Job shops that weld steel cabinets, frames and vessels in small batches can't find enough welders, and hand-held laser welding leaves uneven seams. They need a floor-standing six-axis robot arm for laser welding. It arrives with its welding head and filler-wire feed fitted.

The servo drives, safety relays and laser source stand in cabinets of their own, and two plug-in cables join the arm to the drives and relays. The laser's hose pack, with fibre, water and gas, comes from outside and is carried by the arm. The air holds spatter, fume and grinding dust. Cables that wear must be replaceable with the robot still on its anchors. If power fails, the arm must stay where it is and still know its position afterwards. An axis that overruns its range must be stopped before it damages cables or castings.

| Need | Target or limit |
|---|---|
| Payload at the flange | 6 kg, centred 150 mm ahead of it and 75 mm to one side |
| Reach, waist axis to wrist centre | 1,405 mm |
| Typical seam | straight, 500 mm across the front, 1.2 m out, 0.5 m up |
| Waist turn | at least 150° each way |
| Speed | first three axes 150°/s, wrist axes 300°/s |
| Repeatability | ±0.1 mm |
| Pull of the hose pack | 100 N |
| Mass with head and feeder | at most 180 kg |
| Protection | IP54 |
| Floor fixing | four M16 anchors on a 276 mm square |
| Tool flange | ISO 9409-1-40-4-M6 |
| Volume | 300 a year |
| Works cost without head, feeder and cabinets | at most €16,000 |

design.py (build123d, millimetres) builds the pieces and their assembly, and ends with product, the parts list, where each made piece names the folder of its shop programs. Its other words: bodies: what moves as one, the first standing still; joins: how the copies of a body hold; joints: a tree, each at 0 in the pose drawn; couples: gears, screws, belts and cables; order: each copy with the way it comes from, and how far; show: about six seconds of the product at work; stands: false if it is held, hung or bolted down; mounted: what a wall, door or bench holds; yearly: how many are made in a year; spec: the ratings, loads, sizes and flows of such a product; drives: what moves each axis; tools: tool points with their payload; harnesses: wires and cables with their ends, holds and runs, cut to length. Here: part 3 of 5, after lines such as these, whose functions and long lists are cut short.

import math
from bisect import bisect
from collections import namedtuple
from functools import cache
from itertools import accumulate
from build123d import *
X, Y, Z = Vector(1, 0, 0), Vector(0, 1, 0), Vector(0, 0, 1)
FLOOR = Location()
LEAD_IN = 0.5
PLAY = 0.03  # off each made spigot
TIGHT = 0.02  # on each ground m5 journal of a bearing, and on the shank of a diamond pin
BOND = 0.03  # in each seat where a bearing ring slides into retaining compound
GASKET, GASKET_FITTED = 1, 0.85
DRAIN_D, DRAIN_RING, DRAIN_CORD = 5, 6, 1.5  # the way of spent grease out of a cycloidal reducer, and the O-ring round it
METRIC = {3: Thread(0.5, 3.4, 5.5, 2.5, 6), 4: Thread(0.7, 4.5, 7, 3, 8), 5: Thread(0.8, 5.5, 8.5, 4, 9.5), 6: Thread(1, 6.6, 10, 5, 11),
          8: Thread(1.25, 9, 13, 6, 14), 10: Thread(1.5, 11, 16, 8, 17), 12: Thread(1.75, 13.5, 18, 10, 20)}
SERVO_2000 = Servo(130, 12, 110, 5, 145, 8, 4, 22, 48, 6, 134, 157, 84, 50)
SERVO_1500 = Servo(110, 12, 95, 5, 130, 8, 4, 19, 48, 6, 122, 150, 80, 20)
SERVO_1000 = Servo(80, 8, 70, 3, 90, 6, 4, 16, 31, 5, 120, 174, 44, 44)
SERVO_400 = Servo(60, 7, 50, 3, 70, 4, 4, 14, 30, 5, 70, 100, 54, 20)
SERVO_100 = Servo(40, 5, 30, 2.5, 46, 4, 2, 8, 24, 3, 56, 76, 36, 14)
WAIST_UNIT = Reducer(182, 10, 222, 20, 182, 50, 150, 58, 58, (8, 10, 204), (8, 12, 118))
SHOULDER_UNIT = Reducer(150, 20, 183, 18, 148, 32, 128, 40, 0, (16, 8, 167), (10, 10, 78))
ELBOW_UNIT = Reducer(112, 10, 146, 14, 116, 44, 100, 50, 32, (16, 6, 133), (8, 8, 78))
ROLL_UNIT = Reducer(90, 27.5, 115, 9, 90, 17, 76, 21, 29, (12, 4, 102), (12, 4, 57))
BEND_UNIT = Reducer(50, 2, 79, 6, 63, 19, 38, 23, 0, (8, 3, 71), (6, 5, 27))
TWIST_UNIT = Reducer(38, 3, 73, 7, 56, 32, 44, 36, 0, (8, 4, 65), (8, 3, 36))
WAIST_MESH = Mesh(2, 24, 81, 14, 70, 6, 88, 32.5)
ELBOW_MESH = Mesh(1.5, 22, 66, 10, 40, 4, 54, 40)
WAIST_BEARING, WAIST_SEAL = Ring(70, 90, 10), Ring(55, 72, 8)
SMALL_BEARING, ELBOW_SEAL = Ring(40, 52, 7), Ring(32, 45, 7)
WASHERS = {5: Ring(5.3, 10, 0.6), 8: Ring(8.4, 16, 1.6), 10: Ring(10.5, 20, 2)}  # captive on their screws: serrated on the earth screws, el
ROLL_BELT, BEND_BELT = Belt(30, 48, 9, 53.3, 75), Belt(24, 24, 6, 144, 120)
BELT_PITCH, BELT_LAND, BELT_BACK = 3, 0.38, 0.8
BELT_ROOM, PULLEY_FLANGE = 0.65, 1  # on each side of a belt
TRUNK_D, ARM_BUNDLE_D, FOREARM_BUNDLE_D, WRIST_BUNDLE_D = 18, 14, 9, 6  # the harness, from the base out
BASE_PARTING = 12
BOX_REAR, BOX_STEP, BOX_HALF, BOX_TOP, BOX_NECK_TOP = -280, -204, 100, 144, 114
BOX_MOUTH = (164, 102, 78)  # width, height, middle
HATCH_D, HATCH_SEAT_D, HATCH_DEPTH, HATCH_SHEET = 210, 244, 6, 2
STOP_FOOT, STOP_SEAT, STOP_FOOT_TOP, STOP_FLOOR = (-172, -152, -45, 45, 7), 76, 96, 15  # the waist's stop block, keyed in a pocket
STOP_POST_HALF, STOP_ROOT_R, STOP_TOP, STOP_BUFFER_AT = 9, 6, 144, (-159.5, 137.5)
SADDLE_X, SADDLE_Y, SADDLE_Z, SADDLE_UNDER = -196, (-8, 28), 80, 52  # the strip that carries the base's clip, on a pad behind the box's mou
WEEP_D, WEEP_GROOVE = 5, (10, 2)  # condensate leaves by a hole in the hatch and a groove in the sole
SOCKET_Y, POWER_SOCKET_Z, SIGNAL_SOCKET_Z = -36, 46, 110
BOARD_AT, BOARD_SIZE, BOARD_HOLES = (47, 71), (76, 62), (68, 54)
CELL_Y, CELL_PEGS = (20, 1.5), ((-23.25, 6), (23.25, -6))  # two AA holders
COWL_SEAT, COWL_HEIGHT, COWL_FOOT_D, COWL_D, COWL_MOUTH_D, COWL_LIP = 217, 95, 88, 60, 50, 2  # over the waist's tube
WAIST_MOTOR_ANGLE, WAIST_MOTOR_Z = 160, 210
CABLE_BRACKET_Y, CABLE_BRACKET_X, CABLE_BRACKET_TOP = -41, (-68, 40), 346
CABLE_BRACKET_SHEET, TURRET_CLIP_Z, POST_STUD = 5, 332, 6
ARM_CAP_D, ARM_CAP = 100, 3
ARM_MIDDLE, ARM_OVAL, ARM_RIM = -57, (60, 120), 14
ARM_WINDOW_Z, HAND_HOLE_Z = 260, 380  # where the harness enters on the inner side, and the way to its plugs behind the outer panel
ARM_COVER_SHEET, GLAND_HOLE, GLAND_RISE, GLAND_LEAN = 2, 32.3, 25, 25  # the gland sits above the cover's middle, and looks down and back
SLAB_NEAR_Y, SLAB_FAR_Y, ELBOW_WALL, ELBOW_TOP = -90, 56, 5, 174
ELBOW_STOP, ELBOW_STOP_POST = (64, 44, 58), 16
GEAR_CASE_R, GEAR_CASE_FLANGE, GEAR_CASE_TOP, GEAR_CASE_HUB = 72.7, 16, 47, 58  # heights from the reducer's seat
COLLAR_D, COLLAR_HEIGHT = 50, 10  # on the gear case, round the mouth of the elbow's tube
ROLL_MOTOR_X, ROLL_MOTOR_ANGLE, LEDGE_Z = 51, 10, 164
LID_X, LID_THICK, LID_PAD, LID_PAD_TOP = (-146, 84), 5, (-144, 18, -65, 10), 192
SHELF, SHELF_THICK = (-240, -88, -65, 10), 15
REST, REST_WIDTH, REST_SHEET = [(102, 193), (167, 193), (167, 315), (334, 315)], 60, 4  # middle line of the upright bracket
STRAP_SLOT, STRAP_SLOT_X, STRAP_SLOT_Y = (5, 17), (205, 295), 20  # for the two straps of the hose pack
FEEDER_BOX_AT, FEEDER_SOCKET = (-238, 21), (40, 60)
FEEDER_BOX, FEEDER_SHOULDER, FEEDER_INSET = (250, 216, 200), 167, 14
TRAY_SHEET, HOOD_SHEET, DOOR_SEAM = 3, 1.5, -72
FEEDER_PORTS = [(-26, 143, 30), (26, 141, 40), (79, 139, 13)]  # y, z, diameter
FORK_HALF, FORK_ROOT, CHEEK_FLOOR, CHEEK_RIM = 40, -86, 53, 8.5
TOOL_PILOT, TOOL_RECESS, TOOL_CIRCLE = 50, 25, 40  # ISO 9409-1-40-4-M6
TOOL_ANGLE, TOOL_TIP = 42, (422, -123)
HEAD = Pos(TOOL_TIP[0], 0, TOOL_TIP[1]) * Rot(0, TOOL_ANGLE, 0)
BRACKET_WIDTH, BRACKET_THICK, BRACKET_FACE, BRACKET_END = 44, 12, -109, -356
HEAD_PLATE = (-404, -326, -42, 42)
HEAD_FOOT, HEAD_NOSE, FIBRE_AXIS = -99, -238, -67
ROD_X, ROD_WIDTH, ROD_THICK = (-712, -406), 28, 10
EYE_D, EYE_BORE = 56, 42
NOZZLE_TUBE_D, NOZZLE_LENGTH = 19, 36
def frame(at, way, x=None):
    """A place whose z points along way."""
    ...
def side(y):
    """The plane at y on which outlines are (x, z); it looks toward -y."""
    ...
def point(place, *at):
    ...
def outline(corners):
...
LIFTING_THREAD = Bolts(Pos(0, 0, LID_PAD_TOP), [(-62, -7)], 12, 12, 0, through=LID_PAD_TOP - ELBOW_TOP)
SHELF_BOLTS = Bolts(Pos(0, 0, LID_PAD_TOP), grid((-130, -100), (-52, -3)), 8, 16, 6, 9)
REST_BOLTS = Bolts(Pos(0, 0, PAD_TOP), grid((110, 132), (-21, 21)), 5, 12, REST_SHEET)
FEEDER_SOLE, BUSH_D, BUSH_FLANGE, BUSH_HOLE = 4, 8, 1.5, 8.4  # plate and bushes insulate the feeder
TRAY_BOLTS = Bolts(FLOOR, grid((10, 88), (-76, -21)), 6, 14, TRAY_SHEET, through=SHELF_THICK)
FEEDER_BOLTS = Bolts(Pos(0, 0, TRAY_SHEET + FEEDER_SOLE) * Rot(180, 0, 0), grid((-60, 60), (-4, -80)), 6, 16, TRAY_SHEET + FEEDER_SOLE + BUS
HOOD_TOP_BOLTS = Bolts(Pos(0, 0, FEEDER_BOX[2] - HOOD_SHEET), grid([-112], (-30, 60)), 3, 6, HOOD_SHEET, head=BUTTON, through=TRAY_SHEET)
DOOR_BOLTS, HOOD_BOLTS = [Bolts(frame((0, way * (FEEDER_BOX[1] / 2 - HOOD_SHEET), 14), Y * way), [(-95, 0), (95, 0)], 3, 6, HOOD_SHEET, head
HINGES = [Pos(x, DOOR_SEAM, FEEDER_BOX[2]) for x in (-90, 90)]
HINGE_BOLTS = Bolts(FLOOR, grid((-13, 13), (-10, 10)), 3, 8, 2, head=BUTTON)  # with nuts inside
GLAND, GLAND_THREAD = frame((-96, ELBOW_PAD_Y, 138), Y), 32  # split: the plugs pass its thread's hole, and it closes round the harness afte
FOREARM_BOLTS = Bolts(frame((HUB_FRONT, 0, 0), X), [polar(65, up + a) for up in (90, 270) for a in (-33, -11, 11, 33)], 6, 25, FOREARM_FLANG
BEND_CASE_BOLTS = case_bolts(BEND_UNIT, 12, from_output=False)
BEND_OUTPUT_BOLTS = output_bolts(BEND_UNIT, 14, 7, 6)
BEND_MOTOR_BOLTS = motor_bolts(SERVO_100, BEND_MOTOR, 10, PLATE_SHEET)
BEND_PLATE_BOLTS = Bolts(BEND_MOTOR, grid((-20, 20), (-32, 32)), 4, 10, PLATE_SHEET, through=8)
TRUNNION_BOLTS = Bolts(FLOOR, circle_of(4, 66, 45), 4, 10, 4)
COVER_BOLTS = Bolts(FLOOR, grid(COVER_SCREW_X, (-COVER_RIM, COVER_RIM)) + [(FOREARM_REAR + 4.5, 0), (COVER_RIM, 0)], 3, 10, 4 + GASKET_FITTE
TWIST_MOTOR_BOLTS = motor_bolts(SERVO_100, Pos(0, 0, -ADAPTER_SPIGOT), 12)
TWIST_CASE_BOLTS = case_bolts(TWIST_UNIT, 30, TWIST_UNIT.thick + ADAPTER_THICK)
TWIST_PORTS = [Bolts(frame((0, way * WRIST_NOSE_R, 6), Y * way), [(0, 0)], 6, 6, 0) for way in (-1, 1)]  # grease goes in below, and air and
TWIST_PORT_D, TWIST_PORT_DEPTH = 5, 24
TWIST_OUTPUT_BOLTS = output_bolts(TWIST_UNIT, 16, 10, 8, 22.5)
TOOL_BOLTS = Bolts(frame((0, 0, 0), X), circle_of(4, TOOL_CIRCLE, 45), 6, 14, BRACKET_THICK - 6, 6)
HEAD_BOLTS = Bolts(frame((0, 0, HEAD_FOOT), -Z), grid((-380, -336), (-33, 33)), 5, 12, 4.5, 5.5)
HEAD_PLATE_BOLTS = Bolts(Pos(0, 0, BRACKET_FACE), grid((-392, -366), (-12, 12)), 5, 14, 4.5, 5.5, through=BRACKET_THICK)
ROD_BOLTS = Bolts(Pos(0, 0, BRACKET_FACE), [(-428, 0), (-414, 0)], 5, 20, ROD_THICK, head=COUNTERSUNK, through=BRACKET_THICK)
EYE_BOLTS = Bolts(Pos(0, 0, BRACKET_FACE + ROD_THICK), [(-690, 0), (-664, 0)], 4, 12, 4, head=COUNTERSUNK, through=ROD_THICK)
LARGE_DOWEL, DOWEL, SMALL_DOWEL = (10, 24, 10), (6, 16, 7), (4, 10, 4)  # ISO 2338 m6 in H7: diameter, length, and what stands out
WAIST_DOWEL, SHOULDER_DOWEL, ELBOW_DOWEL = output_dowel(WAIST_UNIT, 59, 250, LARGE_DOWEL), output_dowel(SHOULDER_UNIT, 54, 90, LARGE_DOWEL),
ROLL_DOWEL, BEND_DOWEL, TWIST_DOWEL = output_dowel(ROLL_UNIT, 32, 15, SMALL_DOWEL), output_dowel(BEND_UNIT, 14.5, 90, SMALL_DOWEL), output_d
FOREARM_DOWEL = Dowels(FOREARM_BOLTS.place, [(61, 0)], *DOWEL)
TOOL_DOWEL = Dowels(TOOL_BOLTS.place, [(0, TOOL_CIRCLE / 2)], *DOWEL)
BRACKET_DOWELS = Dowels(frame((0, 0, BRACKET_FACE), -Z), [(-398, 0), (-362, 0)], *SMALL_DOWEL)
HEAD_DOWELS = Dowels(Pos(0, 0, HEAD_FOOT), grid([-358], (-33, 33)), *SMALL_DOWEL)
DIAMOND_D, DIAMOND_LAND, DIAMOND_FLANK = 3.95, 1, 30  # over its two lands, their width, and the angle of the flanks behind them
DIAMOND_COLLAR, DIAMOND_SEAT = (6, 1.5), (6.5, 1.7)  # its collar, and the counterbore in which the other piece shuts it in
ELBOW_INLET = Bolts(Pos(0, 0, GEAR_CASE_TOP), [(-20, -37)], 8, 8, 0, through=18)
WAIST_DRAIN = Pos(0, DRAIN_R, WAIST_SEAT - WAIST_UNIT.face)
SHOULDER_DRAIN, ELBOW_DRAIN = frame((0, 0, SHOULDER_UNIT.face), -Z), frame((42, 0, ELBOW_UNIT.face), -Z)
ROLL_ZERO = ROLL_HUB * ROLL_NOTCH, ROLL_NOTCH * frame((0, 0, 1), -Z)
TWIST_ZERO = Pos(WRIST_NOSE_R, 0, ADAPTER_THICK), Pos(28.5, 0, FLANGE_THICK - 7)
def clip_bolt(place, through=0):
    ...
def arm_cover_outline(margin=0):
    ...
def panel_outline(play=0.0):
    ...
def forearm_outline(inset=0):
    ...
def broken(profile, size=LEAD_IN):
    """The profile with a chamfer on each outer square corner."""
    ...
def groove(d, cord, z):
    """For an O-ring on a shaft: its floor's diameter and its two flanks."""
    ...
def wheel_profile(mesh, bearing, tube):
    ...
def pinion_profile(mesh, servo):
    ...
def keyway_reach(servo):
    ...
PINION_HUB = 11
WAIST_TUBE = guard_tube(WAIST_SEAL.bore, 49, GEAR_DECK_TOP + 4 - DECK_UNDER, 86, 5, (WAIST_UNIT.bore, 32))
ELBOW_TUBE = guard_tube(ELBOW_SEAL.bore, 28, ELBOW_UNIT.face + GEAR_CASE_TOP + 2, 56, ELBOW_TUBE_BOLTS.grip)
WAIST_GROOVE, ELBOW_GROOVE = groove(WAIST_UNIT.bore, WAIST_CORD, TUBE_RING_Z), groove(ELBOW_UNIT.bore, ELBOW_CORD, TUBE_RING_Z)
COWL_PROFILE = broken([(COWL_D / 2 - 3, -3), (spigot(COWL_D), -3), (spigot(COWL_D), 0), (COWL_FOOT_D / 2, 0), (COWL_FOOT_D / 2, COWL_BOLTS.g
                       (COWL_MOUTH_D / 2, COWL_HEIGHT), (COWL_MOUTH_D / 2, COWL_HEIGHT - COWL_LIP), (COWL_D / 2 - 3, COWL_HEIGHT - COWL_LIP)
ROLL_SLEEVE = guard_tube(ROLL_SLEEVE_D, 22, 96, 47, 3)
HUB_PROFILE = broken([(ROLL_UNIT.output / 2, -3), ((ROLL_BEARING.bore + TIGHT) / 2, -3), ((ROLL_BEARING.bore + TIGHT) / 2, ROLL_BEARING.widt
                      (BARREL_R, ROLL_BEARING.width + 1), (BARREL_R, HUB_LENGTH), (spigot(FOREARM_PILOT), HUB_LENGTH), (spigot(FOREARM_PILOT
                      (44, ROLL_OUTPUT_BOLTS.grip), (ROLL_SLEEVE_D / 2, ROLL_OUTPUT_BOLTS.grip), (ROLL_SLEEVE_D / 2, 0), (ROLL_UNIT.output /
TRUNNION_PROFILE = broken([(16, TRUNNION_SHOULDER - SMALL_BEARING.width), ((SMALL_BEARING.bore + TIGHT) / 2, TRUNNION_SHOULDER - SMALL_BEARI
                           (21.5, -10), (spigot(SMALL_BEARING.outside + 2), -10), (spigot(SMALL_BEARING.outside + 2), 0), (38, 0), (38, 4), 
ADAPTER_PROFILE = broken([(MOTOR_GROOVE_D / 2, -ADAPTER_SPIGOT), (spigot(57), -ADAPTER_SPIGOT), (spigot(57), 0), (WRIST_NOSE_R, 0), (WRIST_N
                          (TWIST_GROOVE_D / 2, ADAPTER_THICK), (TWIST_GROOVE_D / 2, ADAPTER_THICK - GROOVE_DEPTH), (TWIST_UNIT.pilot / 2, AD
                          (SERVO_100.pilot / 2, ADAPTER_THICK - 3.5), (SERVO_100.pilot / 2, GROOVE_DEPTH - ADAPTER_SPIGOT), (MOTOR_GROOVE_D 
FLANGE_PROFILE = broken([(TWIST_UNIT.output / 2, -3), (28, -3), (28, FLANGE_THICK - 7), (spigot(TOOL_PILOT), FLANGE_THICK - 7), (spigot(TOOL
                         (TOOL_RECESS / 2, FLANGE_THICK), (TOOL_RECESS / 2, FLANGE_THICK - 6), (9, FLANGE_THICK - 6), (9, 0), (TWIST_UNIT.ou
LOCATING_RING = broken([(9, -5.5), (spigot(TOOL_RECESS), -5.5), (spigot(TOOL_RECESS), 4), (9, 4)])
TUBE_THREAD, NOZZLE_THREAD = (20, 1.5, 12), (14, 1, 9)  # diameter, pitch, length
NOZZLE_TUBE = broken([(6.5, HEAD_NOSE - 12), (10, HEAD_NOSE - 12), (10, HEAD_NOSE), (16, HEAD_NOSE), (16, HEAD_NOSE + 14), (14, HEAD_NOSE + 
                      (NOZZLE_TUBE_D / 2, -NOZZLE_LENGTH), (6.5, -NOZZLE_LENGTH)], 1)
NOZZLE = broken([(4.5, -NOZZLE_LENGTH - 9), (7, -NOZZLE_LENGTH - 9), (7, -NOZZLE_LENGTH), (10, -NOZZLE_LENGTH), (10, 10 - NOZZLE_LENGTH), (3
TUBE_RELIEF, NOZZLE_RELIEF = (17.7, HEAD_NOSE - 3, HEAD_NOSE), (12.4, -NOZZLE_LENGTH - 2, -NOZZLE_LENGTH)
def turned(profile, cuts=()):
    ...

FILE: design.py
def toothed(profile, module, teeth, cuts):
    with BuildPart() as gear:
        add(spun(profile, Rot(0, 0, 180 / teeth)))
        add(pad(Plane.XY.offset(-1), gear_face(module, teeth), 50), mode=Mode.INTERSECT)
        add(cuts, mode=Mode.SUBTRACT)
    return gear.part


def grub_place(shaft, z, length):
    """A set screw that bears on a shaft, a quarter turn from its key."""
    return frame((0, shaft / 2 + length, z), Y)


def pinion_grub(mesh, servo):
    return grub_place(servo.shaft, mesh.width + 2 + PINION_HUB / 2, 5)


def keyway(servo, z0, z1, play=0.0):
    """A hub's keyway along x or, less the play at its back, the key."""
    return pad(Plane.XY.offset(z0), rectangle(0, keyway_reach(servo) - play, -servo.key / 2, servo.key / 2), z1 - z0)


def pinion(mesh, servo):
    return toothed(pinion_profile(mesh, servo), mesh.module, mesh.pinion, [keyway(servo, 0, 40), rod(4, -7, 3, pinion_grub(mesh, servo))])


def make_waist_wheel():
    return toothed(wheel_profile(WAIST_MESH, WAIST_BEARING, WAIST_SEAL.bore), WAIST_MESH.module, WAIST_MESH.wheel, WAIST_WHEEL_BOLTS.clear())


def make_elbow_wheel():
    return toothed(wheel_profile(ELBOW_MESH, SMALL_BEARING, ELBOW_SEAL.bore), ELBOW_MESH.module, ELBOW_MESH.wheel, ELBOW_WHEEL_BOLTS.clear())


def make_waist_pinion():
    return pinion(WAIST_MESH, SERVO_1500)


def make_elbow_pinion():
    return pinion(ELBOW_MESH, SERVO_1000)


def make_waist_tube():
    return turned(WAIST_TUBE, [*WAIST_TUBE_BOLTS.clear(), rod(WAIST_UNIT.bore + 1, *WAIST_GROOVE[1:], bore=WAIST_GROOVE[0])])


def make_waist_cowl():
    """Closes the base's cable way from above. It turns with the turret, and its grommet grips the harness just under the turret's clip, where that no longer twists."""
    return turned(COWL_PROFILE, COWL_BOLTS.clear())


def make_elbow_tube():
    return turned(ELBOW_TUBE, [*ELBOW_TUBE_BOLTS.clear(), rod(ELBOW_UNIT.bore + 1, *ELBOW_GROOVE[1:], bore=ELBOW_GROOVE[0])])


def make_roll_sleeve():
    return turned(ROLL_SLEEVE, ROLL_SLEEVE_BOLTS._replace(place=Rot(180, 0, 0)).clear())


def make_roll_hub():
    front = Pos(0, 0, HUB_LENGTH)
    holes = ROLL_OUTPUT_BOLTS._replace(place=FLOOR).clear() + ROLL_SLEEVE_BOLTS.tapped() + HUB_JACKS.tapped() + FOREARM_BOLTS._replace(place=front).tapped()
    return turned(HUB_PROFILE, [*holes, *ROLL_DOWEL._replace(place=FLOOR).mate().slotted(), *FOREARM_DOWEL._replace(place=front).reamed(), zero_notch(ROLL_ZERO[1])])


def make_trunnion():
    return turned(TRUNNION_PROFILE, TRUNNION_BOLTS.clear())


def make_twist_adapter():
    ports = [cut for port in TWIST_PORTS for cut in (rod(port.m, -port.tap_depth(), 1, port.place), drilled(TWIST_PORT_D, TWIST_PORT_DEPTH, port.place))]
    return turned(ADAPTER_PROFILE, [*ports, *TWIST_CASE_BOLTS.clear(), *TWIST_MOTOR_BOLTS.tapped(), zero_notch(TWIST_ZERO[0])])


def make_tool_flange():
    face = Pos(0, 0, FLANGE_THICK)
    dowels = [rod(TOOL_DOWEL.d, -FLANGE_THICK - 4, 1, face * Pos(*TOOL_DOWEL.points[0])), *TWIST_DOWEL._replace(place=FLOOR).mate().slotted()]
    return turned(FLANGE_PROFILE, [*TWIST_OUTPUT_BOLTS._replace(place=FLOOR).clear(), *TOOL_BOLTS._replace(place=face).tapped(), *dowels, zero_notch(TWIST_ZERO[1])])


def make_locating_ring():
    return turned(LOCATING_RING)


def make_nozzle_tube():
    return turned(NOZZLE_TUBE, [rod(21, *TUBE_RELIEF[1:], bore=TUBE_RELIEF[0]), rod(NOZZLE_THREAD[0], -NOZZLE_LENGTH - 12, 0)])


def make_nozzle():
    return turned(NOZZLE, [rod(15, *NOZZLE_RELIEF[1:], bore=NOZZLE_RELIEF[0])])


# ================================================================ milled pieces
GEAR_CASE_BORE = Bore(Rot(180, 0, 0), [(ELBOW_UNIT.pilot, 11, 1), (105, 29), (SMALL_BEARING.outside + BOND, 37, LEAD_IN), (48, 37.5), (36, 48)])
GEAR_CASE_SEAL = Bore(Pos(0, 0, GEAR_CASE_TOP + COLLAR_HEIGHT), [(ELBOW_SEAL.outside, COLLAR_HEIGHT + ELBOW_SEAL.width, LEAD_IN)])
ELBOW_GROMMET = GEAR_CASE * GEAR_CASE_SEAL.place
GEAR_CASE_MOTOR = Bore(Pos(centres(ELBOW_MESH), 0, GEAR_CASE_TOP), [*motor_seat(SERVO_1000, 4), (41, GEAR_CASE_TOP - 14)])
GEAR_CASE_SPIGOT = 8


def gear_case_block():
    end = centres(ELBOW_MESH) + 31
    return wrapped([(0, 0, GEAR_CASE_HUB), (48, -53, -12.5), (end, -30.5, 10), (end, 30.5, 10), (48, 53, -12.5)])


def gear_case_flange():
    end = centres(ELBOW_MESH) + 31
    return wrapped([(0, 0, GEAR_CASE_R), (68, -53, -12.5), (end, -30.5, 10), (end, 30.5, 10), (68, 53, -12.5)])


def make_gear_case():
    """Centred on the reducer's pilot, it carries the elbow motor and closes the reducer's grease room."""
    with BuildPart() as case:
        with BuildSketch():
            Circle(GEAR_CASE_R)
        extrude(amount=GEAR_CASE_SPIGOT)
        add(pad(Plane.XY.offset(GEAR_CASE_SPIGOT), gear_case_flange(), GEAR_CASE_FLANGE - GEAR_CASE_SPIGOT))
        add(pad(Plane.XY.offset(GEAR_CASE_FLANGE), gear_case_block(), GEAR_CASE_TOP - GEAR_CASE_FLANGE))
        add(rod(COLLAR_D, -COLLAR_HEIGHT, 0, GEAR_CASE_SEAL.place))
        for bore in (GEAR_CASE_BORE, GEAR_CASE_SEAL, GEAR_CASE_MOTOR):
            add(bore.solid(), mode=Mode.SUBTRACT)
        add(ELBOW_CASE_BOLTS.moved(Rot(180, 0, 0)).clear() + ELBOW_MOTOR_BOLTS.tapped() + ELBOW_INLET.tapped(), mode=Mode.SUBTRACT)
    return case.part


def stop_block_outline():
    rear, front, near, far, corner = STOP_FOOT
    return rectangle(rear + PLAY, front - PLAY, near + PLAY, far - PLAY, corner)


def stop_block_section():
    half = [(STOP_FOOT[3], STOP_SEAT), (STOP_FOOT[3], STOP_FOOT_TOP), (STOP_POST_HALF, STOP_FOOT_TOP, STOP_ROOT_R), (STOP_POST_HALF, STOP_TOP)]
    return outline(half + [(-y, z, *r) for y, z, *r in half[::-1]])


def make_stop_block():
    """Its buffers take a jog past either end of the waist's range. In a run-away its post of soft steel yields, at 580 N m or 18 kN on the lug:
    bent by 32 degrees, it has taken the 320 J of the stretched arm, its load and the motor. Block and buffers are then renewed."""
    rear, front = STOP_FOOT[:2]
    with BuildPart() as block:
        add(pad(Plane.YZ.offset(rear + PLAY), stop_block_section(), front - rear - 2 * PLAY))
        add(pad(Plane.XY.offset(STOP_SEAT), stop_block_outline(), STOP_TOP - STOP_SEAT), mode=Mode.INTERSECT)
        add(STOP_BOLTS.clear() + WAIST_BUFFERS[0].tapped(), mode=Mode.SUBTRACT)
    return block.part


def elbow_stop_outline():
    length, width, _ = ELBOW_STOP
    return rectangle(0, length, -width / 2, width / 2, 2)


def make_elbow_stop():
    """Goes on with the feeder box: its buffer meets the heel of the elbow housing before the box meets the harness."""
    length, width, height = ELBOW_STOP
    with BuildPart() as block:
        add(pad(Plane.XY, elbow_stop_outline(), height))
        add(pad(Plane.XY.offset(ELBOW_STOP_BOLTS.grip), rectangle(ELBOW_STOP_POST, length, -width, width), height), mode=Mode.SUBTRACT)
        add(ELBOW_STOP_BOLTS.clear() + ELBOW_BUFFER.tapped(), mode=Mode.SUBTRACT)
    return block.part


def lid_outline():
    return rectangle(*LID_X, SLAB_NEAR_Y + 1, SLAB_FAR_Y - 1, 5)


def make_elbow_lid():
    """Carries the feeder, so it lies metal on metal, in liquid sealant."""
    with BuildPart() as lid:
        add(pad(Plane.XY.offset(ELBOW_TOP), lid_outline(), LID_THICK))
        add(pad(Plane.XY.offset(ELBOW_TOP), rectangle(*LID_PAD, 6), LID_PAD_TOP - ELBOW_TOP))
        add(LID_BOLTS.clear() + SHELF_BOLTS.tapped() + LIFTING_THREAD.tapped(), mode=Mode.SUBTRACT)
    return lid.part


def make_feeder_shelf():
    with BuildPart() as shelf:
        add(pad(Plane.XY.offset(LID_PAD_TOP), rectangle(*SHELF, 6), SHELF_THICK))
        add(SHELF_BOLTS.clear() + TRAY_BOLTS.moved(FEEDER_PLACE).tapped(), mode=Mode.SUBTRACT)
    return shelf.part


BRACKET_RECESS = Bore(frame((0, 0, 0), -X), [(TOOL_RECESS, 4, 0.3)])


def bracket_outline():
    def leg(v, x):
        at = point(HEAD, BRACKET_END, 0, v)
        return (at.X, at.Z) if x is None else (x, at.Z + (at.X - x) * math.tan(math.radians(TOOL_ANGLE)))

    under = BRACKET_FACE - BRACKET_THICK
    return outline([(0, -25, 1), (BRACKET_THICK, -25, 1), (*leg(under, BRACKET_THICK), 7), (*leg(under, None), 1), (*leg(BRACKET_FACE, None), 1), (*leg(BRACKET_FACE, 0), 9)])


def make_tool_bracket():
    with BuildPart() as bracket:
        add(pad(side(BRACKET_WIDTH / 2), bracket_outline(), BRACKET_WIDTH))
        add([BRACKET_RECESS.solid(), *TOOL_BOLTS.clear(), rod(TOOL_DOWEL.d, -1, BRACKET_THICK + 1, *TOOL_DOWEL.places())], mode=Mode.SUBTRACT)
        add(ROD_BOLTS.moved(HEAD).tapped() + HEAD_PLATE_BOLTS.moved(HEAD).tapped() + BRACKET_DOWELS.moved(HEAD).mate().reamed_in_jig(), mode=Mode.SUBTRACT)
    return bracket.part


HEAD_PLATE_DOWELS = [Pos(u, v, HEAD_FOOT) for u, v in BRACKET_DOWELS.mate().points + HEAD_DOWELS.points]


def make_head_plate():
    with BuildPart() as plate:
        add(pad(Plane.XY.offset(BRACKET_FACE), rectangle(*HEAD_PLATE, 6), HEAD_FOOT - BRACKET_FACE))
        add(HEAD_PLATE_BOLTS.clear() + HEAD_BOLTS.clear(), mode=Mode.SUBTRACT)
        with Locations(*HEAD_PLATE_DOWELS):
            Hole(HEAD_DOWELS.d / 2)
        add([Bore(pair.places()[1], [DIAMOND_SEAT]).solid() for pair in (BRACKET_DOWELS, HEAD_DOWELS)], mode=Mode.SUBTRACT)
    return plate.part


# ================================================================ sheet pieces
def flat(face, sheet, cuts=(), plane=Plane.XY):
    with BuildPart() as piece:
        extrude(plane * face, amount=sheet, dir=plane.z_dir)
        if cuts:
            add(list(cuts), mode=Mode.SUBTRACT)
    return piece.part


def pierced(face, *holes):
    """An outline less other outlines and the clearance holes of sets of screws."""
    for hole in holes:
        face -= [disc(METRIC[hole.m].clear / 2, *at) for at in hole.points] if isinstance(hole, Bolts) else hole
    return face.face()


def plate_outline():
    return rectangle(BASE_PARTING + 1, BOX_TOP - 1, 3 - BOX_HALF, BOX_HALF - 3, 5)


def connector_plate_face():
    openings = [rectangle(z - 17.5, z + 17.5, SOCKET_Y - 33, SOCKET_Y + 33, 3) for z in (POWER_SOCKET_Z, SIGNAL_SOCKET_Z)]  # size 10B bulkhead housings
    return pierced(plate_outline(), PLATE_BOLTS, STANDOFF_BOLTS, *openings)


def plate_gasket_face():
    wide, high, middle = BOX_MOUTH
    return pierced(plate_outline(), PLATE_BOLTS, rectangle(middle - high / 2, middle + high / 2, -wide / 2, wide / 2, 5))


def hatch_face():
    return pierced(disc(HATCH_SEAT_D / 2 - 1), HATCH_BOLTS, disc(WEEP_D / 2))


def hatch_gasket_face():
    return pierced(hatch_face(), disc(HATCH_D / 2))


def cover_gasket_face():
    return pierced(forearm_outline(0.3), COVER_BOLTS, forearm_outline(CHEEK_RIM))


def bend_plate_face():
    """The slots give 2 to tension the belt, and 6 to lift it over the pulleys' flanges."""
    return pierced(rectangle(-29, 33, -38, 38, 4), disc(SERVO_100.pilot / 2 + 0.15), *[slot(u + 2, v, 4.5, 8) for u, v in BEND_PLATE_BOLTS.points])


def feeder_sole_face():
    return pierced(rectangle(-74, 74, -10, 96, 6), *[disc(3.3, u, -v) for u, v in FEEDER_BOLTS.points], disc(11, *FEEDER_SOCKET))


def guide_rod_face():
    return rectangle(*ROD_X, -ROD_WIDTH / 2, ROD_WIDTH / 2, 3)


def make_connector_plate():
    return flat(connector_plate_face(), PLATE_SHEET, SOCKET_BOLTS.tapped() + PLATE_EARTH.tapped() + SCREEN_EARTH.tapped())


def make_plate_gasket():
    return flat(plate_gasket_face(), GASKET)


def make_base_hatch():
    return flat(hatch_face(), HATCH_SHEET)


def make_hatch_gasket():
    return flat(hatch_gasket_face(), GASKET)


def make_cover_gasket():
    return flat(cover_gasket_face(), GASKET)


def make_arm_cap():
    return flat(disc(ARM_CAP_D / 2), ARM_CAP, ARM_CAP_BOLTS.clear(), Plane.XY.offset(-ARM_CAP))


def make_arm_panel():
    """Lies flush in the arm's outer face, over the hand hole; it carries no load."""
    return flat(panel_outline(), ARM_CAP, ARM_PANEL_BOLTS.clear())


def make_bend_motor_plate():
    return flat(bend_plate_face(), PLATE_SHEET, BEND_MOTOR_BOLTS.moved(BEND_MOTOR.inverse()).tapped())


def make_feeder_sole():
    return flat(feeder_sole_face(), FEEDER_SOLE)


def make_guide_rod():
    return flat(guide_rod_face(), ROD_THICK, ROD_BOLTS.clear() + EYE_BOLTS.tapped(), Plane.XY.offset(BRACKET_FACE))


def gussets():
    (_, foot), (post, _), (_, top), (tip, _) = REST
    half = REST_SHEET / 2
    front = [(post + half, 232), (post + half + 5, 232), (tip - 46, top - half - 8), (tip - 46, top - half), (post + 9, top - half), (post + half, top - 9)]
    rear = [(post - 38, foot + half), (post - 9, foot + half), (post - half, foot + 9), (post - half, 240), (post - 6, 240), (post - 38, foot + half + 5)]
    return outline(front), outline(rear)


def make_front_gusset():
    return flat(gussets()[0], REST_SHEET, plane=side(REST_SHEET / 2))


def make_rear_gusset():
    return flat(gussets()[1], REST_SHEET, plane=side(REST_SHEET / 2))


def make_hose_rest():
    straps = [pad(Plane.XY.offset(REST[-1][1] - REST_SHEET), slot(x, y, *STRAP_SLOT), 2 * REST_SHEET) for x, y in grid(STRAP_SLOT_X, (-STRAP_SLOT_Y, STRAP_SLOT_Y))]
    return flat(strip(REST, REST_SHEET), REST_WIDTH, REST_BOLTS.clear() + straps, side(REST_WIDTH / 2))


CABLE_BRACKET_BEND = (CABLE_BRACKET_Y - CABLE_BRACKET_SHEET / 2, WAIST_MOTOR_Z + CABLE_BRACKET_SHEET / 2)
CABLE_BRACKET = [(-77, CABLE_BRACKET_BEND[1]), CABLE_BRACKET_BEND, (CABLE_BRACKET_BEND[0], CABLE_BRACKET_TOP)]
CABLE_BRACKET_NOTCH = (-29, 226)


def make_cable_bracket():
    (rear, front), (x, z) = CABLE_BRACKET_X, CABLE_BRACKET_NOTCH
    notch = pad(side(0), rectangle(x, front + 9, 150, z, 3), 90)
    return flat(strip(CABLE_BRACKET, CABLE_BRACKET_SHEET), front - rear, [notch, *CABLE_BRACKET_BOLTS.clear(), *clip_bolt(TURRET_POST, CABLE_BRACKET_SHEET).tapped()], Plane.YZ.offset(rear))


SADDLE = [(SADDLE_X - PLATE_SHEET / 2, SADDLE_Z + 9), (SADDLE_X - PLATE_SHEET / 2, SADDLE_UNDER + PLATE_SHEET / 2), (BASE_CLIP.position.X + 9, SADDLE_UNDER + PLATE_SHEET / 2)]


def make_harness_saddle():
    """Clipped to the harness outside, it goes in by the box's mouth, so the harness is changed with the robot on its anchors."""
    near, far = SADDLE_Y
    return flat(strip(SADDLE, PLATE_SHEET), far - near, SADDLE_BOLTS.clear() + clip_bolt(BASE_CLIP, PLATE_SHEET).tapped(), side(far))


ROLL_BRACKET = [(ROLL_MOTOR_X + PLATE_SHEET / 2, ROLL_MOTOR.position.Z - 31), (ROLL_MOTOR_X + PLATE_SHEET / 2, LEDGE_Z + PLATE_SHEET / 2), (78, LEDGE_Z + PLATE_SHEET / 2)]
ROLL_BRACKET_HALF, ROLL_BRACKET_NECK = 30, (-71, -27, 155)


def make_roll_motor_bracket():
    """Hangs from the ledge under the lid; its slots set the belt's tension."""
    near, far, z = ROLL_BRACKET_NECK
    cuts = [pad(Plane.XY.offset(z), rectangle(40, 90, *span), 20) for span in ((-99, near), (far, 0))]
    cuts += [pad(Plane.XY.offset(LEDGE_Z - 1), slot(u, v, 5.5, 4, True), 6) for u, v in ROLL_BRACKET_BOLTS.points]
    return flat(strip(ROLL_BRACKET, PLATE_SHEET), 2 * ROLL_BRACKET_HALF, [*cuts, rod(SERVO_400.pilot + 0.3, -1, PLATE_SHEET + 1, ROLL_MOTOR), *ROLL_MOTOR_BOLTS.tapped()], side(ROLL_MOTOR_Y + ROLL_BRACKET_HALF))


def arm_cover_face():
    return pierced(Pos(-ARM_MIDDLE, -ARM_WINDOW_Z) * arm_cover_outline(), ARM_COVER_BOLTS, disc(GLAND_HOLE / 2, 0, -GLAND_RISE))


def make_arm_cover():
    """Closes the arm's window, and carries the gland by which the harness enters."""
    return flat(arm_cover_face(), ARM_COVER_SHEET)


EYE_SHEET, EYE_NECK, EYE_HEIGHT = 4, 28, -59
EYE_LINE = [(-650, BRACKET_FACE + ROD_THICK + 2), (ROD_X[0] - 2, BRACKET_FACE + ROD_THICK + 2), (ROD_X[0] - 2, EYE_HEIGHT)]


def make_fibre_eye():
    with BuildPart() as eye:
        add(pad(side(EYE_NECK / 2), strip(EYE_LINE, EYE_SHEET), EYE_NECK))
        with Locations(frame((EYE_LINE[2][0], 0, EYE_HEIGHT), X)):
            Cylinder(EYE_D / 2, EYE_SHEET)
            Cylinder(EYE_BORE / 2, EYE_SHEET, mode=Mode.SUBTRACT)
        add(EYE_BOLTS.clear(), mode=Mode.SUBTRACT)
    return eye.part


def box_flank(inset):
    """One side of the feeder box's cross-section, (y, z) from the floor up, so far inside its skin."""
    half, high = FEEDER_BOX[1] / 2, FEEDER_BOX[2]
    lean = math.atan2(FEEDER_INSET, high - FEEDER_SHOULDER)
    return [(half - inset, 0), (half - inset, FEEDER_SHOULDER - inset * math.tan(lean / 2)), (half - FEEDER_INSET - inset * math.tan(math.pi / 4 - lean / 2), high - inset)]


HOOD_LINE = box_flank(HOOD_SHEET / 2) + [(DOOR_SEAM + 0.5, FEEDER_BOX[2] - HOOD_SHEET / 2)]
DOOR_LINE = [(-y, z) for y, z in box_flank(HOOD_SHEET / 2)] + [(DOOR_SEAM - 0.5, FEEDER_BOX[2] - HOOD_SHEET / 2)]
TRAY_END, TRAY_SIDE, TRAY_TOP = FEEDER_BOX[0] / 2 - TRAY_SHEET / 2, FEEDER_BOX[1] / 2 - HOOD_SHEET - TRAY_SHEET / 2, FEEDER_BOX[2] - HOOD_SHEET - TRAY_SHEET / 2

TRAY_LINE = [(20 - TRAY_END, TRAY_TOP), (-TRAY_END, TRAY_TOP), (-TRAY_END, TRAY_SHEET / 2), (TRAY_END, TRAY_SHEET / 2), (TRAY_END, TRAY_TOP)]
TRAY_LIPS = [(-TRAY_SIDE, 22), (-TRAY_SIDE, TRAY_SHEET / 2), (TRAY_SIDE, TRAY_SHEET / 2), (TRAY_SIDE, 22)]
TRAY_FLOOR_HALF, TRAY_LIP_HALF, TRAY_TAB, GABLE_INSET, GABLE_FOOT = 99, 117, (-50, 80), 2, 7
WIRE_INLET = (FEEDER_PORTS[1][0], FEEDER_PORTS[1][1], 20)


def gable_corners(tab):
    """The two sides of an end wall above its foot; the rear one has reliefs beside its top tab."""
    (y, _), shoulder, (edge, top) = box_flank(GABLE_INSET)
    (near, far), relief = TRAY_TAB, top - GABLE_FOOT
    right = [(TRAY_FLOOR_HALF, GABLE_FOOT), (y, GABLE_FOOT), shoulder, (edge, top)]
    return right + [(far + TRAY_SHEET, top), (far + TRAY_SHEET, relief), (far, relief)] * tab, [(near, relief), (near - TRAY_SHEET, relief), (near - TRAY_SHEET, top)] * tab + [(-y, z) for y, z in right[::-1]]


def make_feeder_tray():
    across = Plane.YZ.offset(-FEEDER_BOX[0] / 2)
    with BuildPart() as tray:
        add(pad(side(TRAY_TAB[1]), strip(TRAY_LINE, TRAY_SHEET), TRAY_TAB[1] - TRAY_TAB[0]))
        add(pad(side(TRAY_FLOOR_HALF), strip([(-TRAY_END, 20), *TRAY_LINE[2:4], (TRAY_END, 20)], TRAY_SHEET), 2 * TRAY_FLOOR_HALF))
        add([pad(across.offset(x), outline(sum(gable_corners(x == 0), [])), TRAY_SHEET) for x in (0, FEEDER_BOX[0] - TRAY_SHEET)])
        add(pad(Plane.YZ.offset(-TRAY_LIP_HALF), strip(TRAY_LIPS, TRAY_SHEET), 2 * TRAY_LIP_HALF))
        add([pad(Plane.YZ, disc(d / 2, y, z), FEEDER_BOX[0]) for y, z, d in FEEDER_PORTS], mode=Mode.SUBTRACT)
        add([pad(across, disc(WIRE_INLET[2] / 2, *WIRE_INLET[:2]), 9), rod(22, -1, 5, Pos(*FEEDER_SOCKET))], mode=Mode.SUBTRACT)
        add([rod(BUSH_HOLE, 0, FEEDER_BOLTS.grip, place) for place in FEEDER_BOLTS.places()], mode=Mode.SUBTRACT)
        add(TRAY_BOLTS.clear() + HOOD_TOP_BOLTS.tapped() + HOOD_BOLTS.tapped() + DOOR_BOLTS.tapped(), mode=Mode.SUBTRACT)
    return tray.part


def box_panel(line, cuts):
    hinge_holes = [hole for place in HINGES for hole in HINGE_BOLTS.moved(place).clear(2 * HOOD_SHEET)]
    return flat(strip(line, HOOD_SHEET), FEEDER_BOX[0], cuts + hinge_holes, Plane.YZ.offset(-FEEDER_BOX[0] / 2))


def make_feeder_hood():
    return box_panel(HOOD_LINE, HOOD_TOP_BOLTS.clear() + HOOD_BOLTS.clear())


def make_feeder_door():
    return box_panel(DOOR_LINE, DOOR_BOLTS.clear())


def make_battery_board():
    with BuildPart() as board:
        with BuildSketch():
            Rectangle(*BOARD_SIZE)
            with GridLocations(*BOARD_HOLES, 2, 2):
                Circle(1.6, mode=Mode.SUBTRACT)
            with Locations(*[(u, y + v) for y in CELL_Y for u, v in CELL_PEGS]):
                Circle(1.3, mode=Mode.SUBTRACT)
        extrude(amount=BOARD_THICK)
    return board.part


# ================================================================ bought: servo motors, each as case, rotor, brake and encoder
LEAD_OUTLET = frame((SERVO_100.square / 2 + 2.7, 0, -18), -Z, Y)  # the smallest motor has leads in place of sockets


def sockets_of(servo):
    """The power and the encoder socket of a motor: their feet, with z outward."""
    half = servo.square / 2
    if servo is SERVO_400:
        return [frame((0, v, -servo.body - servo.cap), -Z) for v in (-2, 12)]
    spots = {SERVO_2000: [(0, -84), (0, -120)], SERVO_1500: [(-20, -70), (-20, -106)], SERVO_1000: [(0, -90), (0, -130)]}[servo]
    return [frame((half, v, z), X, Z) for v, z in spots]


def socket_height(servo):
    return 14 if servo is SERVO_1000 else 8


def socket_shells(servo):
    high = socket_height(servo)
    if servo is SERVO_100:
        return [pad(Plane(LEAD_OUTLET), rectangle(-5, 5, -2.7, 2.7, 1), -10)]
    if servo is SERVO_1000:
        return [spun([(0, -1), (r + 3, -1), (r + 3, 3), (r, 3), (r, high), (0, high)], place) for r, place in zip((11.5, 6), sockets_of(servo))]
    return [] if servo in (SERVO_1500, SERVO_2000) else [pad(Plane(place).offset(-1), rectangle(-6.5, 6.5, -4.5, 4.5, 1), high + 1) for place in sockets_of(servo)]


def servo_section(servo):
    """The square body, its corners fluted for the screws."""
    half, flute = servo.square / 2, servo.circle / 2 * math.sqrt(0.5) - METRIC[servo.screw].head / 2 - 1
    corner = [(half, flute - 2, 1), (flute, flute, METRIC[servo.screw].head / 2), (flute - 2, half, 1)]
    return outline([(*tuple(Vector(u, v).rotate(Axis.Z, 90 * k))[:2], r) for k in range(4) for u, v, r in corner])


@cache
def make_servo_case(servo):
    half = servo.square / 2
    with BuildPart() as case:
        add(pad(Plane.XY, rectangle(-half, half, -half, half, half / 8), -servo.flange))
        add([pad(Plane.XY, servo_section(servo), -servo.stator), rod(servo.pilot, 0, servo.spigot)])
        for shell in socket_shells(servo):
            if shell.center().Z > -servo.stator:
                add(shell)
        add([rod(0.55 * servo.square + 1, -servo.stator, -servo.flange - 4), rod(servo.shaft + 0.1, -30, 9)], mode=Mode.SUBTRACT)
        add(motor_bolts(servo, FLOOR, 0).clear(), mode=Mode.SUBTRACT)
    return case.part


@cache
def make_servo_rotor(servo):
    with BuildPart() as rotor:
        add([rod(servo.shaft, -servo.body - servo.cap / 2, servo.reach), rod(0.55 * servo.square, 0.3 - servo.stator, -servo.flange - 4.3)])
        chamfer(rotor.faces().sort_by(Axis.Z)[-1].edges(), LEAD_IN)
        add(keyway(servo, servo.reach - 2 - min(4 * servo.key, 18), servo.reach - 2, servo.key / 20))
    return rotor.part


@cache
def make_servo_brake(servo):
    with BuildPart() as brake:
        add(pad(Plane.XY.offset(-servo.stator), servo_section(servo), servo.stator - servo.body))
        if servo is SERVO_1000:
            add(socket_shells(servo)[1])
            add(pad(side(-servo.square / 2), rectangle(-18, 18, 8 - servo.body, 38 - servo.body, 2), -3), mode=Mode.SUBTRACT)  # the recess of its rating plate
        Hole(servo.shaft / 2 + 0.05, 2 * servo.body)
    return brake.part


@cache
def make_servo_encoder(servo):
    with BuildPart() as encoder:
        back = Plane.XY.offset(-servo.body)
        add(pad(back, servo_section(servo), -servo.cap) if servo is SERVO_1500 else pad(back, disc(servo.cap_d / 2), -servo.cap, 2, servo.cap / 5))
        if servo is SERVO_400:
            add(socket_shells(servo))
        add(rod(servo.shaft + 1, -servo.body - servo.cap / 2 - 1, 0), mode=Mode.SUBTRACT)
    return encoder.part


ANGLED_MOUTH = (22, 0, 22)


def make_angled_socket():
    reach, _, high = ANGLED_MOUTH
    with BuildPart() as socket:
        add([pad(Plane.XY, rectangle(-13, 13, -13, 13, 3), 4), pad(Plane.XY, disc(12), high + 13, 0, 6)])
        add(rod(23, 0, reach, frame((0, 0, high), X)))
    return socket.part


# ================================================================ bought: reducers, each as case, output and input
SEAL_GROOVE, REDUCER_CORD = -5, 2  # the O-ring on a cycloidal reducer's pilot


def pilot_groove(unit):
    return groove(unit.pilot, REDUCER_CORD, SEAL_GROOVE)


def reducer_case(unit, holes, input_d=0):
    inside, pilot = unit.output / 2 + 0.05, unit.pilot / 2
    floor, low, high = pilot_groove(unit)
    notch = [] if input_d else [(pilot, low), (floor / 2, low), (floor / 2, high), (pilot, high)]
    back = [(inside, 1), (input_d / 2, 1), (input_d / 2, -unit.depth)] if input_d else [(inside, 12), (inside + 5, 12), (inside + 5, 2), (inside, 2), (inside, -unit.depth)]
    return turned([(pilot - LEAD_IN, -unit.depth), (pilot, LEAD_IN - unit.depth), *notch, (pilot, 0), (unit.flange / 2, 0), (unit.flange / 2, unit.thick), (unit.body / 2, unit.thick),
                   (unit.body / 2, unit.top - LEAD_IN), (unit.body / 2 - LEAD_IN, unit.top), (inside, unit.top), *back], [rod(METRIC[holes.m].clear, -30, 30, place) for place in holes.places()])


def reducer_output(unit, holes, hollows, cycloidal=True):
    r = unit.output / 2
    back = [(0, -unit.depth), (r, -unit.depth), (r, 2.1), (r + 4.9, 2.1), (r + 4.9, 11.9), (r, 11.9)] if cycloidal else [(0, 1.2), (r, 1.2)]
    return turned([*back, (r, unit.face - LEAD_IN), (r - LEAD_IN, unit.face), (0, unit.face)], holes + [rod(*hollow) for hollow in hollows])


def centre_gear(mesh, tube, bolts):
    bore, flange = tube / 2 + 1, mesh.circle / 2 + 1.25 * mesh.screw
    return turned([(bore, -26), (bore + 6, -26), (bore + 6, -bolts.through), (flange, -bolts.through), (flange, 0), (bore + 4 - PLAY, 0), (bore + 4 - PLAY, 2.5), (bore, 2.5)], bolts.tapped())


def hollow_carrier(unit, holes, mesh, tube, drain):
    wheel = -unit.depth - WHEEL_GAP
    return reducer_output(unit, holes, [(unit.bore, -30, 70), (DRAIN_D, -1, 70, drain), (tube + 14.1, -30, wheel + 26.2), (mesh.circle + 2.5 * mesh.screw + 2, -30, wheel + mesh.screw + 5)])


def make_waist_reducer_case():
    return reducer_case(WAIST_UNIT, WAIST_CASE_BOLTS)


def make_waist_reducer_carrier():
    return hollow_carrier(WAIST_UNIT, WAIST_OUTPUT_BOLTS.tapped() + WAIST_DOWEL.reamed(), WAIST_MESH, WAIST_SEAL.bore, WAIST_DRIVE.inverse() * WAIST_DRAIN)


def make_waist_centre_gear():
    return centre_gear(WAIST_MESH, WAIST_SEAL.bore, WAIST_WHEEL_BOLTS)


def make_shoulder_reducer_case():
    return reducer_case(SHOULDER_UNIT, SHOULDER_CASE_BOLTS)


def make_shoulder_reducer_carrier():
    return reducer_output(SHOULDER_UNIT, SHOULDER_OUTPUT_BOLTS.tapped() + SHOULDER_DOWEL.reamed(), [(36, -30, 9), (22, 0, 28), (DRAIN_D, -1, 70, SHOULDER_DRAIN)])


SHOULDER_GRUB, TWIST_GRUB = grub_place(SERVO_2000.shaft, 22, 5), grub_place(SERVO_100.shaft, 20.5, 4)


def make_shoulder_input_gear():
    servo = SERVO_2000
    return turned(broken([(servo.shaft / 2, 14), (17, 14), (17, 55), (10, 55), (10, 73), (0, 73), (0, servo.reach), (servo.shaft / 2, servo.reach)]), [keyway(servo, 0, servo.reach), rod(4, -7, 3, SHOULDER_GRUB)])


def make_elbow_reducer_case():
    return reducer_case(ELBOW_UNIT, ELBOW_CASE_HOLES)


def make_elbow_reducer_carrier():
    return hollow_carrier(ELBOW_UNIT, ELBOW_OUTPUT_HOLES.tapped() + ELBOW_TUBE_THREADS.tapped() + ELBOW_DOWEL.reamed(), ELBOW_MESH, ELBOW_SEAL.bore, ELBOW_DRAIN)


def make_elbow_centre_gear():
    return centre_gear(ELBOW_MESH, ELBOW_SEAL.bore, ELBOW_WHEEL_BOLTS)


def make_roll_reducer_case():
    return reducer_case(ROLL_UNIT, ROLL_CASE_BOLTS, 35.1)


def make_roll_reducer_output():
    return reducer_output(ROLL_UNIT, ROLL_OUTPUT_BOLTS.tapped() + ROLL_DOWEL.reamed(), [(35.1, 0, 30)], False)


def make_roll_reducer_input():
    bore, back = ROLL_UNIT.bore / 2, -ROLL_UNIT.depth - 0.4
    return turned([(bore, ROLL_INPUT_END), (21, ROLL_INPUT_END), (21, back), (17.5, back), (17.5, ROLL_UNIT.face - 1), (bore, ROLL_UNIT.face - 1)], [rod(3, -ROLL_PULLEY_BOLTS.through - 0.2, 1, place) for place in ROLL_PULLEY_BOLTS.places()])


def make_bend_reducer_case():
    return reducer_case(BEND_UNIT, BEND_CASE_BOLTS, 8.1)


def make_bend_reducer_output():
    return reducer_output(BEND_UNIT, BEND_OUTPUT_BOLTS.tapped() + BEND_DOWEL.reamed(), [(33, 0, 10)], False)


def make_bend_reducer_input():
    with BuildPart() as shaft:
        add(spun(broken([(0, -18), (4, -18), (4, 1.3), (16.3, 1.3), (16.3, 9.7), (0, 9.7)])))
        add(keyway(SERVO_100, -16, -4, SERVO_100.key / 20))
    return shaft.part


def make_twist_reducer_case():
    return reducer_case(TWIST_UNIT, TWIST_CASE_BOLTS, 35)


def make_twist_reducer_output():
    return reducer_output(TWIST_UNIT, TWIST_OUTPUT_BOLTS.tapped() + TWIST_DOWEL.reamed(), [(34.4, 0, 20)], False)


def make_twist_wave_generator():
    reach = SERVO_100.reach
    return turned(broken([(4, 17), (8.5, 17), (8.5, reach), (17, reach), (17, reach + 7), (0, reach + 7), (0, reach), (4, reach)]), [keyway(SERVO_100, 0, reach), rod(3, -6, 3, TWIST_GRUB)])


# ================================================================ bought: belts, bearings, seals
def pitch_radius(teeth):
    return teeth * BELT_PITCH / (2 * math.pi)


def pulley(teeth, width, bore, hub, cuts, flanged=True):
    """Its teeth are centred on z = 0 and its hub points to -z. Without flanges, the teeth take their width too."""
    tip, half = pitch_radius(teeth) - BELT_LAND, width / 2 + BELT_ROOM
    with BuildPart() as wheel:
        with BuildSketch():
            Circle(tip)
            with PolarLocations(tip - 0.3, teeth):
                Circle(0.98, mode=Mode.SUBTRACT)
        extrude(amount=half if flanged else half + PULLEY_FLANGE, both=True)
        if flanged:
            add([rod(2 * tip + 4, z, z + PULLEY_FLANGE) for z in (half, -half - PULLEY_FLANGE)])
        add(rod(hub[0], -half - PULLEY_FLANGE - hub[1], 0))
        Hole(bore / 2)
        add(cuts, mode=Mode.SUBTRACT)
    return wheel.part


ROLL_GRUB, BEND_GRUB = grub_place(SERVO_400.shaft, -10, 5), grub_place(SERVO_100.shaft, -7.4, 4)


def make_roll_motor_pulley():
    return pulley(ROLL_BELT.driver, ROLL_BELT.width, SERVO_400.shaft, (24, 7.5), [keyway(SERVO_400, -20, 20), rod(4, -7, 3, ROLL_GRUB)])


def make_roll_input_pulley():
    """Without flanges, so that it slides into the belt that hangs on the motor's pulley. A mandrel in its bore and the reducer's centres it while it is screwed tight."""
    hub = ROLL_PULLEY_SEAT - ROLL_BELT.width / 2 - BELT_ROOM - PULLEY_FLANGE
    return pulley(ROLL_BELT.driven, ROLL_BELT.width, ROLL_UNIT.bore, (42, hub), ROLL_PULLEY_BOLTS._replace(place=Pos(0, 0, -ROLL_PULLEY_SEAT)).clear(), False)


def make_bend_pulley():
    return pulley(BEND_BELT.driver, BEND_BELT.width, SERVO_100.shaft, (17, 5.5), [keyway(SERVO_100, -20, 20), rod(3, -6, 3, BEND_GRUB)])


def make_belt(belt):
    wheels = [(0, 0, pitch_radius(belt.driven)), (belt.centres, 0, pitch_radius(belt.driver))]
    return flat((wrapped(wheels, -BELT_BACK) - wrapped(wheels, BELT_LAND)).face(), belt.width, plane=Plane.XY.offset(-belt.width / 2))  # its teeth are left off


@cache
def make_inner_ring(size):
    return turned(broken([(size.bore / 2, 0), (0.35 * size.bore + 0.15 * size.outside, 0), (0.35 * size.bore + 0.15 * size.outside, size.width), (size.bore / 2, size.width)], 0.3))


@cache
def make_outer_ring(size):
    inner, land, wide = 0.35 * size.bore + 0.15 * size.outside + 0.05, 0.15 * size.bore + 0.35 * size.outside, size.width
    return turned(broken([(inner, 0.5), (land, 0.5), (land, 0), (size.outside / 2, 0), (size.outside / 2, wide), (land, wide), (land, wide - 0.5), (inner, wide - 0.5)], 0.3))


def make_lip_seal(size):
    lip, rim, wide = size.bore / 2, size.outside / 2, size.width
    return turned([(lip, 1), (lip + 1.5, 1), (lip + 2.5, wide - 2), (rim - 1.5, wide - 2), (rim - 1.5, 0), (rim, 0), (rim, wide), (lip + 1, wide), (lip, 2)])


def make_o_ring(inside, cord):
    with BuildPart() as ring:
        Torus((inside + cord) / 2, cord / 2)
    return ring.part


# ================================================================ bought: fasteners and fittings
@cache
def make_screw(head, m, length, washer=False):
    r, size = m / 2, METRIC[m]
    tops = {"ISO4762": [(r, 0), (size.head / 2, 0), (size.head / 2, 0.9 * m), (size.head / 2 - 0.1 * m, m), (0, m)], BUTTON: [(r, 0), (0.95 * m, 0), (0.95 * m, 0.1 * m), (0.7 * m, 0.42 * m), (0.42 * m, 0.55 * m), (0, 0.55 * m)],
            COUNTERSUNK: [(r, -0.62 * m), (1.12 * m, 0), (0, 0)], "ISO4026": [(r, 0), (0, 0)]}
    key = size.key if head == "ISO4762" else 0.5 * m if head == "ISO4026" else 0.62 * m
    with BuildPart() as screw:
        add(spun([(0, -length), (r - 0.1 * m, -length), (r, 0.1 * m - length), *tops[head]]))
        if washer:
            add(rod(WASHERS[m].outside, -WASHERS[m].width, 0))
        with BuildSketch(Plane.XY.offset(tops[head][-1][1])):
            RegularPolygon(key / 2, 6, major_radius=False)
        extrude(amount=-0.45 * m, mode=Mode.SUBTRACT)
    return screw.part


def hexagon_piece(flats, height, stud=None, hole=None):
    with BuildPart() as piece:
        with BuildSketch():
            RegularPolygon(flats / 2, 6, major_radius=False)
        extrude(amount=height)
        if stud:
            add(rod(stud[0], -stud[1], 0))
        if hole:
            add(rod(hole[0], height - hole[1], height), mode=Mode.SUBTRACT)
    return piece.part


def make_grease_plug():
    return hexagon_piece(12, 5, stud=(8, 8))


def make_board_standoff():
    return hexagon_piece(5.5, BOARD_STANDOFF, hole=(3, BOARD_STANDOFF))


def make_clip_post(length):
    return hexagon_piece(10, length, stud=(5, POST_STUD), hole=(5, 11))


@cache
def make_buffer(d, height, m, length):
    return turned([(0, -length), (m / 2, -length), (m / 2, 0), (d / 2, 0), (d / 2, height, height / 10), (0, height)])


NUT_HEIGHT = 2.4


def make_nut():
    return hexagon_piece(5.5, NUT_HEIGHT, hole=(3, NUT_HEIGHT))


def make_insulating_bush():
    return turned([(3.1, 0.2 - TRAY_SHEET), (BUSH_D / 2, 0.2 - TRAY_SHEET), (BUSH_D / 2, 0), (7, 0), (7, BUSH_FLANGE), (3.1, BUSH_FLANGE)])


@cache
def make_dowel(d, length):
    return turned(broken([(0, 0), (d / 2, 0), (d / 2, length), (0, length)], d / 10))


def make_diamond_pin():
    """An oversize shank that keeps it from turning, a collar on z = 0, and a head that bears on two lands only, along x."""
    (d, length, proud), (collar_d, collar) = SMALL_DOWEL, DIAMOND_COLLAR
    edge = math.sqrt(DIAMOND_D ** 2 - DIAMOND_LAND ** 2) / 2
    tip = edge + DIAMOND_LAND / 2 / math.tan(math.radians(DIAMOND_FLANK))
    waist = tip * math.tan(math.radians(DIAMOND_FLANK))
    with BuildPart() as pin:
        add(rod(d + TIGHT, proud - length, collar))
        with BuildSketch(Plane.XY.offset(collar)):
            Circle(DIAMOND_D / 2)
            Polygon((tip, 0), (0, waist), (-tip, 0), (0, -waist), mode=Mode.INTERSECT)
        extrude(amount=proud)
        add(Pos(0, 0, proud - length) * make_dowel(d + TIGHT, length + collar), mode=Mode.INTERSECT)  # a lead-in at each end
        add(rod(collar_d, 0, collar))
    return pin.part


@cache
def make_clip(d):
    centre = clip_centre(d)
    with BuildPart() as clip:
        add([pad(side(6), disc(d / 2 + 2, centre.X, centre.Z), 12), pad(Plane.XY, rectangle(-6, centre.X + 1, -6, 6), 2)])
        add([pad(side(6), disc(d / 2, centre.X, centre.Z), 12), rod(5.5, 0, 2)], mode=Mode.SUBTRACT)
    return clip.part


def make_grommet():
    """Slit, so that it goes round the fitted harness; its roof sheds what falls on it."""
    bore, hole = TRUNK_D / 2, COWL_MOUTH_D / 2
    return turned([(bore, -COWL_LIP - 3), (hole - 0.5, -COWL_LIP - 3), (hole + 1.2, -COWL_LIP), (hole, -COWL_LIP), (hole, 0), (COWL_D / 2, 0), (COWL_D / 2, 2), (bore + 2, 7), (bore, 7)])


def make_elbow_grommet():
    """Slit, and pushed into the gear case's collar. It turns with the elbow, grips the harness where that no longer twists, and keeps it off the tube's mouth."""
    bore, hole, depth = ARM_BUNDLE_D / 2, ELBOW_SEAL.outside / 2, COLLAR_HEIGHT - 3
    return turned([(bore + 2, -depth), (hole - 1, -depth), (hole, 1 - depth), (hole, 0), (COLLAR_D / 2, 0), (COLLAR_D / 2, 2), (bore + 2, 5), (bore, 5), (bore, 2 - depth)])


def make_gland():
    with BuildPart() as gland:
        add(hexagon_piece(36, 6, stud=(GLAND_THREAD, 9)))
        add(spun([(0, 6), (17, 6), (17, 20, 4), (0, 20)]))
        Hole(6)
    return gland.part


GLAND_FOOT, GLAND_STUD, GLAND_WAY, GLAND_BEND, GLAND_CAP, GLAND_NUT_HEIGHT = 6, 9, 24, 18, 14, 7
GLAND_OUTLET = frame((GLAND_BEND, 0, GLAND_FOOT + GLAND_BEND), X)


def make_arm_gland():
    """Split like the elbow's, and angled; its cap clamps and seals the sleeve."""
    with BuildPart() as gland:
        add(hexagon_piece(36, GLAND_FOOT, stud=(GLAND_THREAD, GLAND_STUD), hole=(GLAND_WAY, GLAND_FOOT + GLAND_STUD)))
        with BuildSketch(Plane.XY.offset(GLAND_FOOT)):
            Circle(GLAND_THREAD / 2)
            Circle(GLAND_WAY / 2, mode=Mode.SUBTRACT)
        revolve(axis=Axis((GLAND_BEND, 0, GLAND_FOOT), Y), revolution_arc=90)
        add(spun([(ARM_BUNDLE_D / 2, 0), (17, 0), (17, GLAND_CAP, 4), (ARM_BUNDLE_D / 2, GLAND_CAP, 2)], GLAND_OUTLET))
    return gland.part


def make_gland_nut():
    return hexagon_piece(41, GLAND_NUT_HEIGHT, hole=(GLAND_THREAD, GLAND_NUT_HEIGHT))


def make_hinge():
    with BuildPart() as hinge:
        add([pad(Plane.XY, rectangle(-20, 20, -16, 16, 2), HINGE_BOLTS.grip), rod(7, -20, 20, frame((0, 0, 4), X))])
        add(HINGE_BOLTS.clear(), mode=Mode.SUBTRACT)
    return hinge.part


def make_socket_housing():
    """Size 10B, 57 across its two levers."""
    with BuildPart() as housing:
        add([pad(Plane.XY, rectangle(-21.5, 21.5, -46.5, 46.5, 4), SOCKET_BOLTS.grip), pad(Plane.XY, rectangle(-21, 21, -36.5, 36.5, 5), 29)])
        for way in (-1, 1):  # the levers pivot on the long sides, and wrap round the ends
            lever = [(28.5, 14), (28.5, 48, 8), (-28.5, 48, 8), (-28.5, 14), (-23, 14), (-23, 45.5, 2), (23, 45.5, 2), (23, 14)]
            add([pad(Plane.XY.offset(16), outline([(u, way * v, *r) for u, v, *r in lever]), 16), rod(8, -26, 26, frame((0, way * 20, 22), X))])
        add(pad(Plane.XY, rectangle(-17, 17, -32, 32, 3), 29), mode=Mode.SUBTRACT)
        with GridLocations(32, 83, 2, 2):
            Hole(2.25)
    return housing.part


# Rows of pins in each of an insert's three modules: place across the module, number, pitch, diameter.
MODULE_PITCH, POWER_MODULE, SIGNAL_MODULE = 14.7, [(-2.5, 3, 10, 4), (4.5, 4, 7, 1.6)], [(-4.4, 6, 4.8, 1.6), (0, 5, 4.8, 1.6), (4.4, 6, 4.8, 1.6)]


def make_socket_insert(module):
    """With pins, so that the live side, the cabinet's cable, has the shrouded contacts."""
    with BuildPart() as insert:
        add(pad(Plane.XY.offset(2), rectangle(-17, 17, -32, 32, 3), 16))
        for across, count, pitch, d in module:
            with Locations((0, across, 22)), GridLocations(pitch, MODULE_PITCH, count, 3):
                Cylinder(d / 2, 8)
    return insert.part


# ================================================================ bought: wire feeder and laser head
WIRE_Y, WIRE_Z, FEED_ROLL_D = *FEEDER_PORTS[1][:2], 30
FEED_ROLLS = [frame((x, WIRE_Y + 6, WIRE_Z + z), -Y) for x, z in grid((-22, 22), (-FEED_ROLL_D / 2 - 0.2, FEED_ROLL_D / 2 + 0.2))]
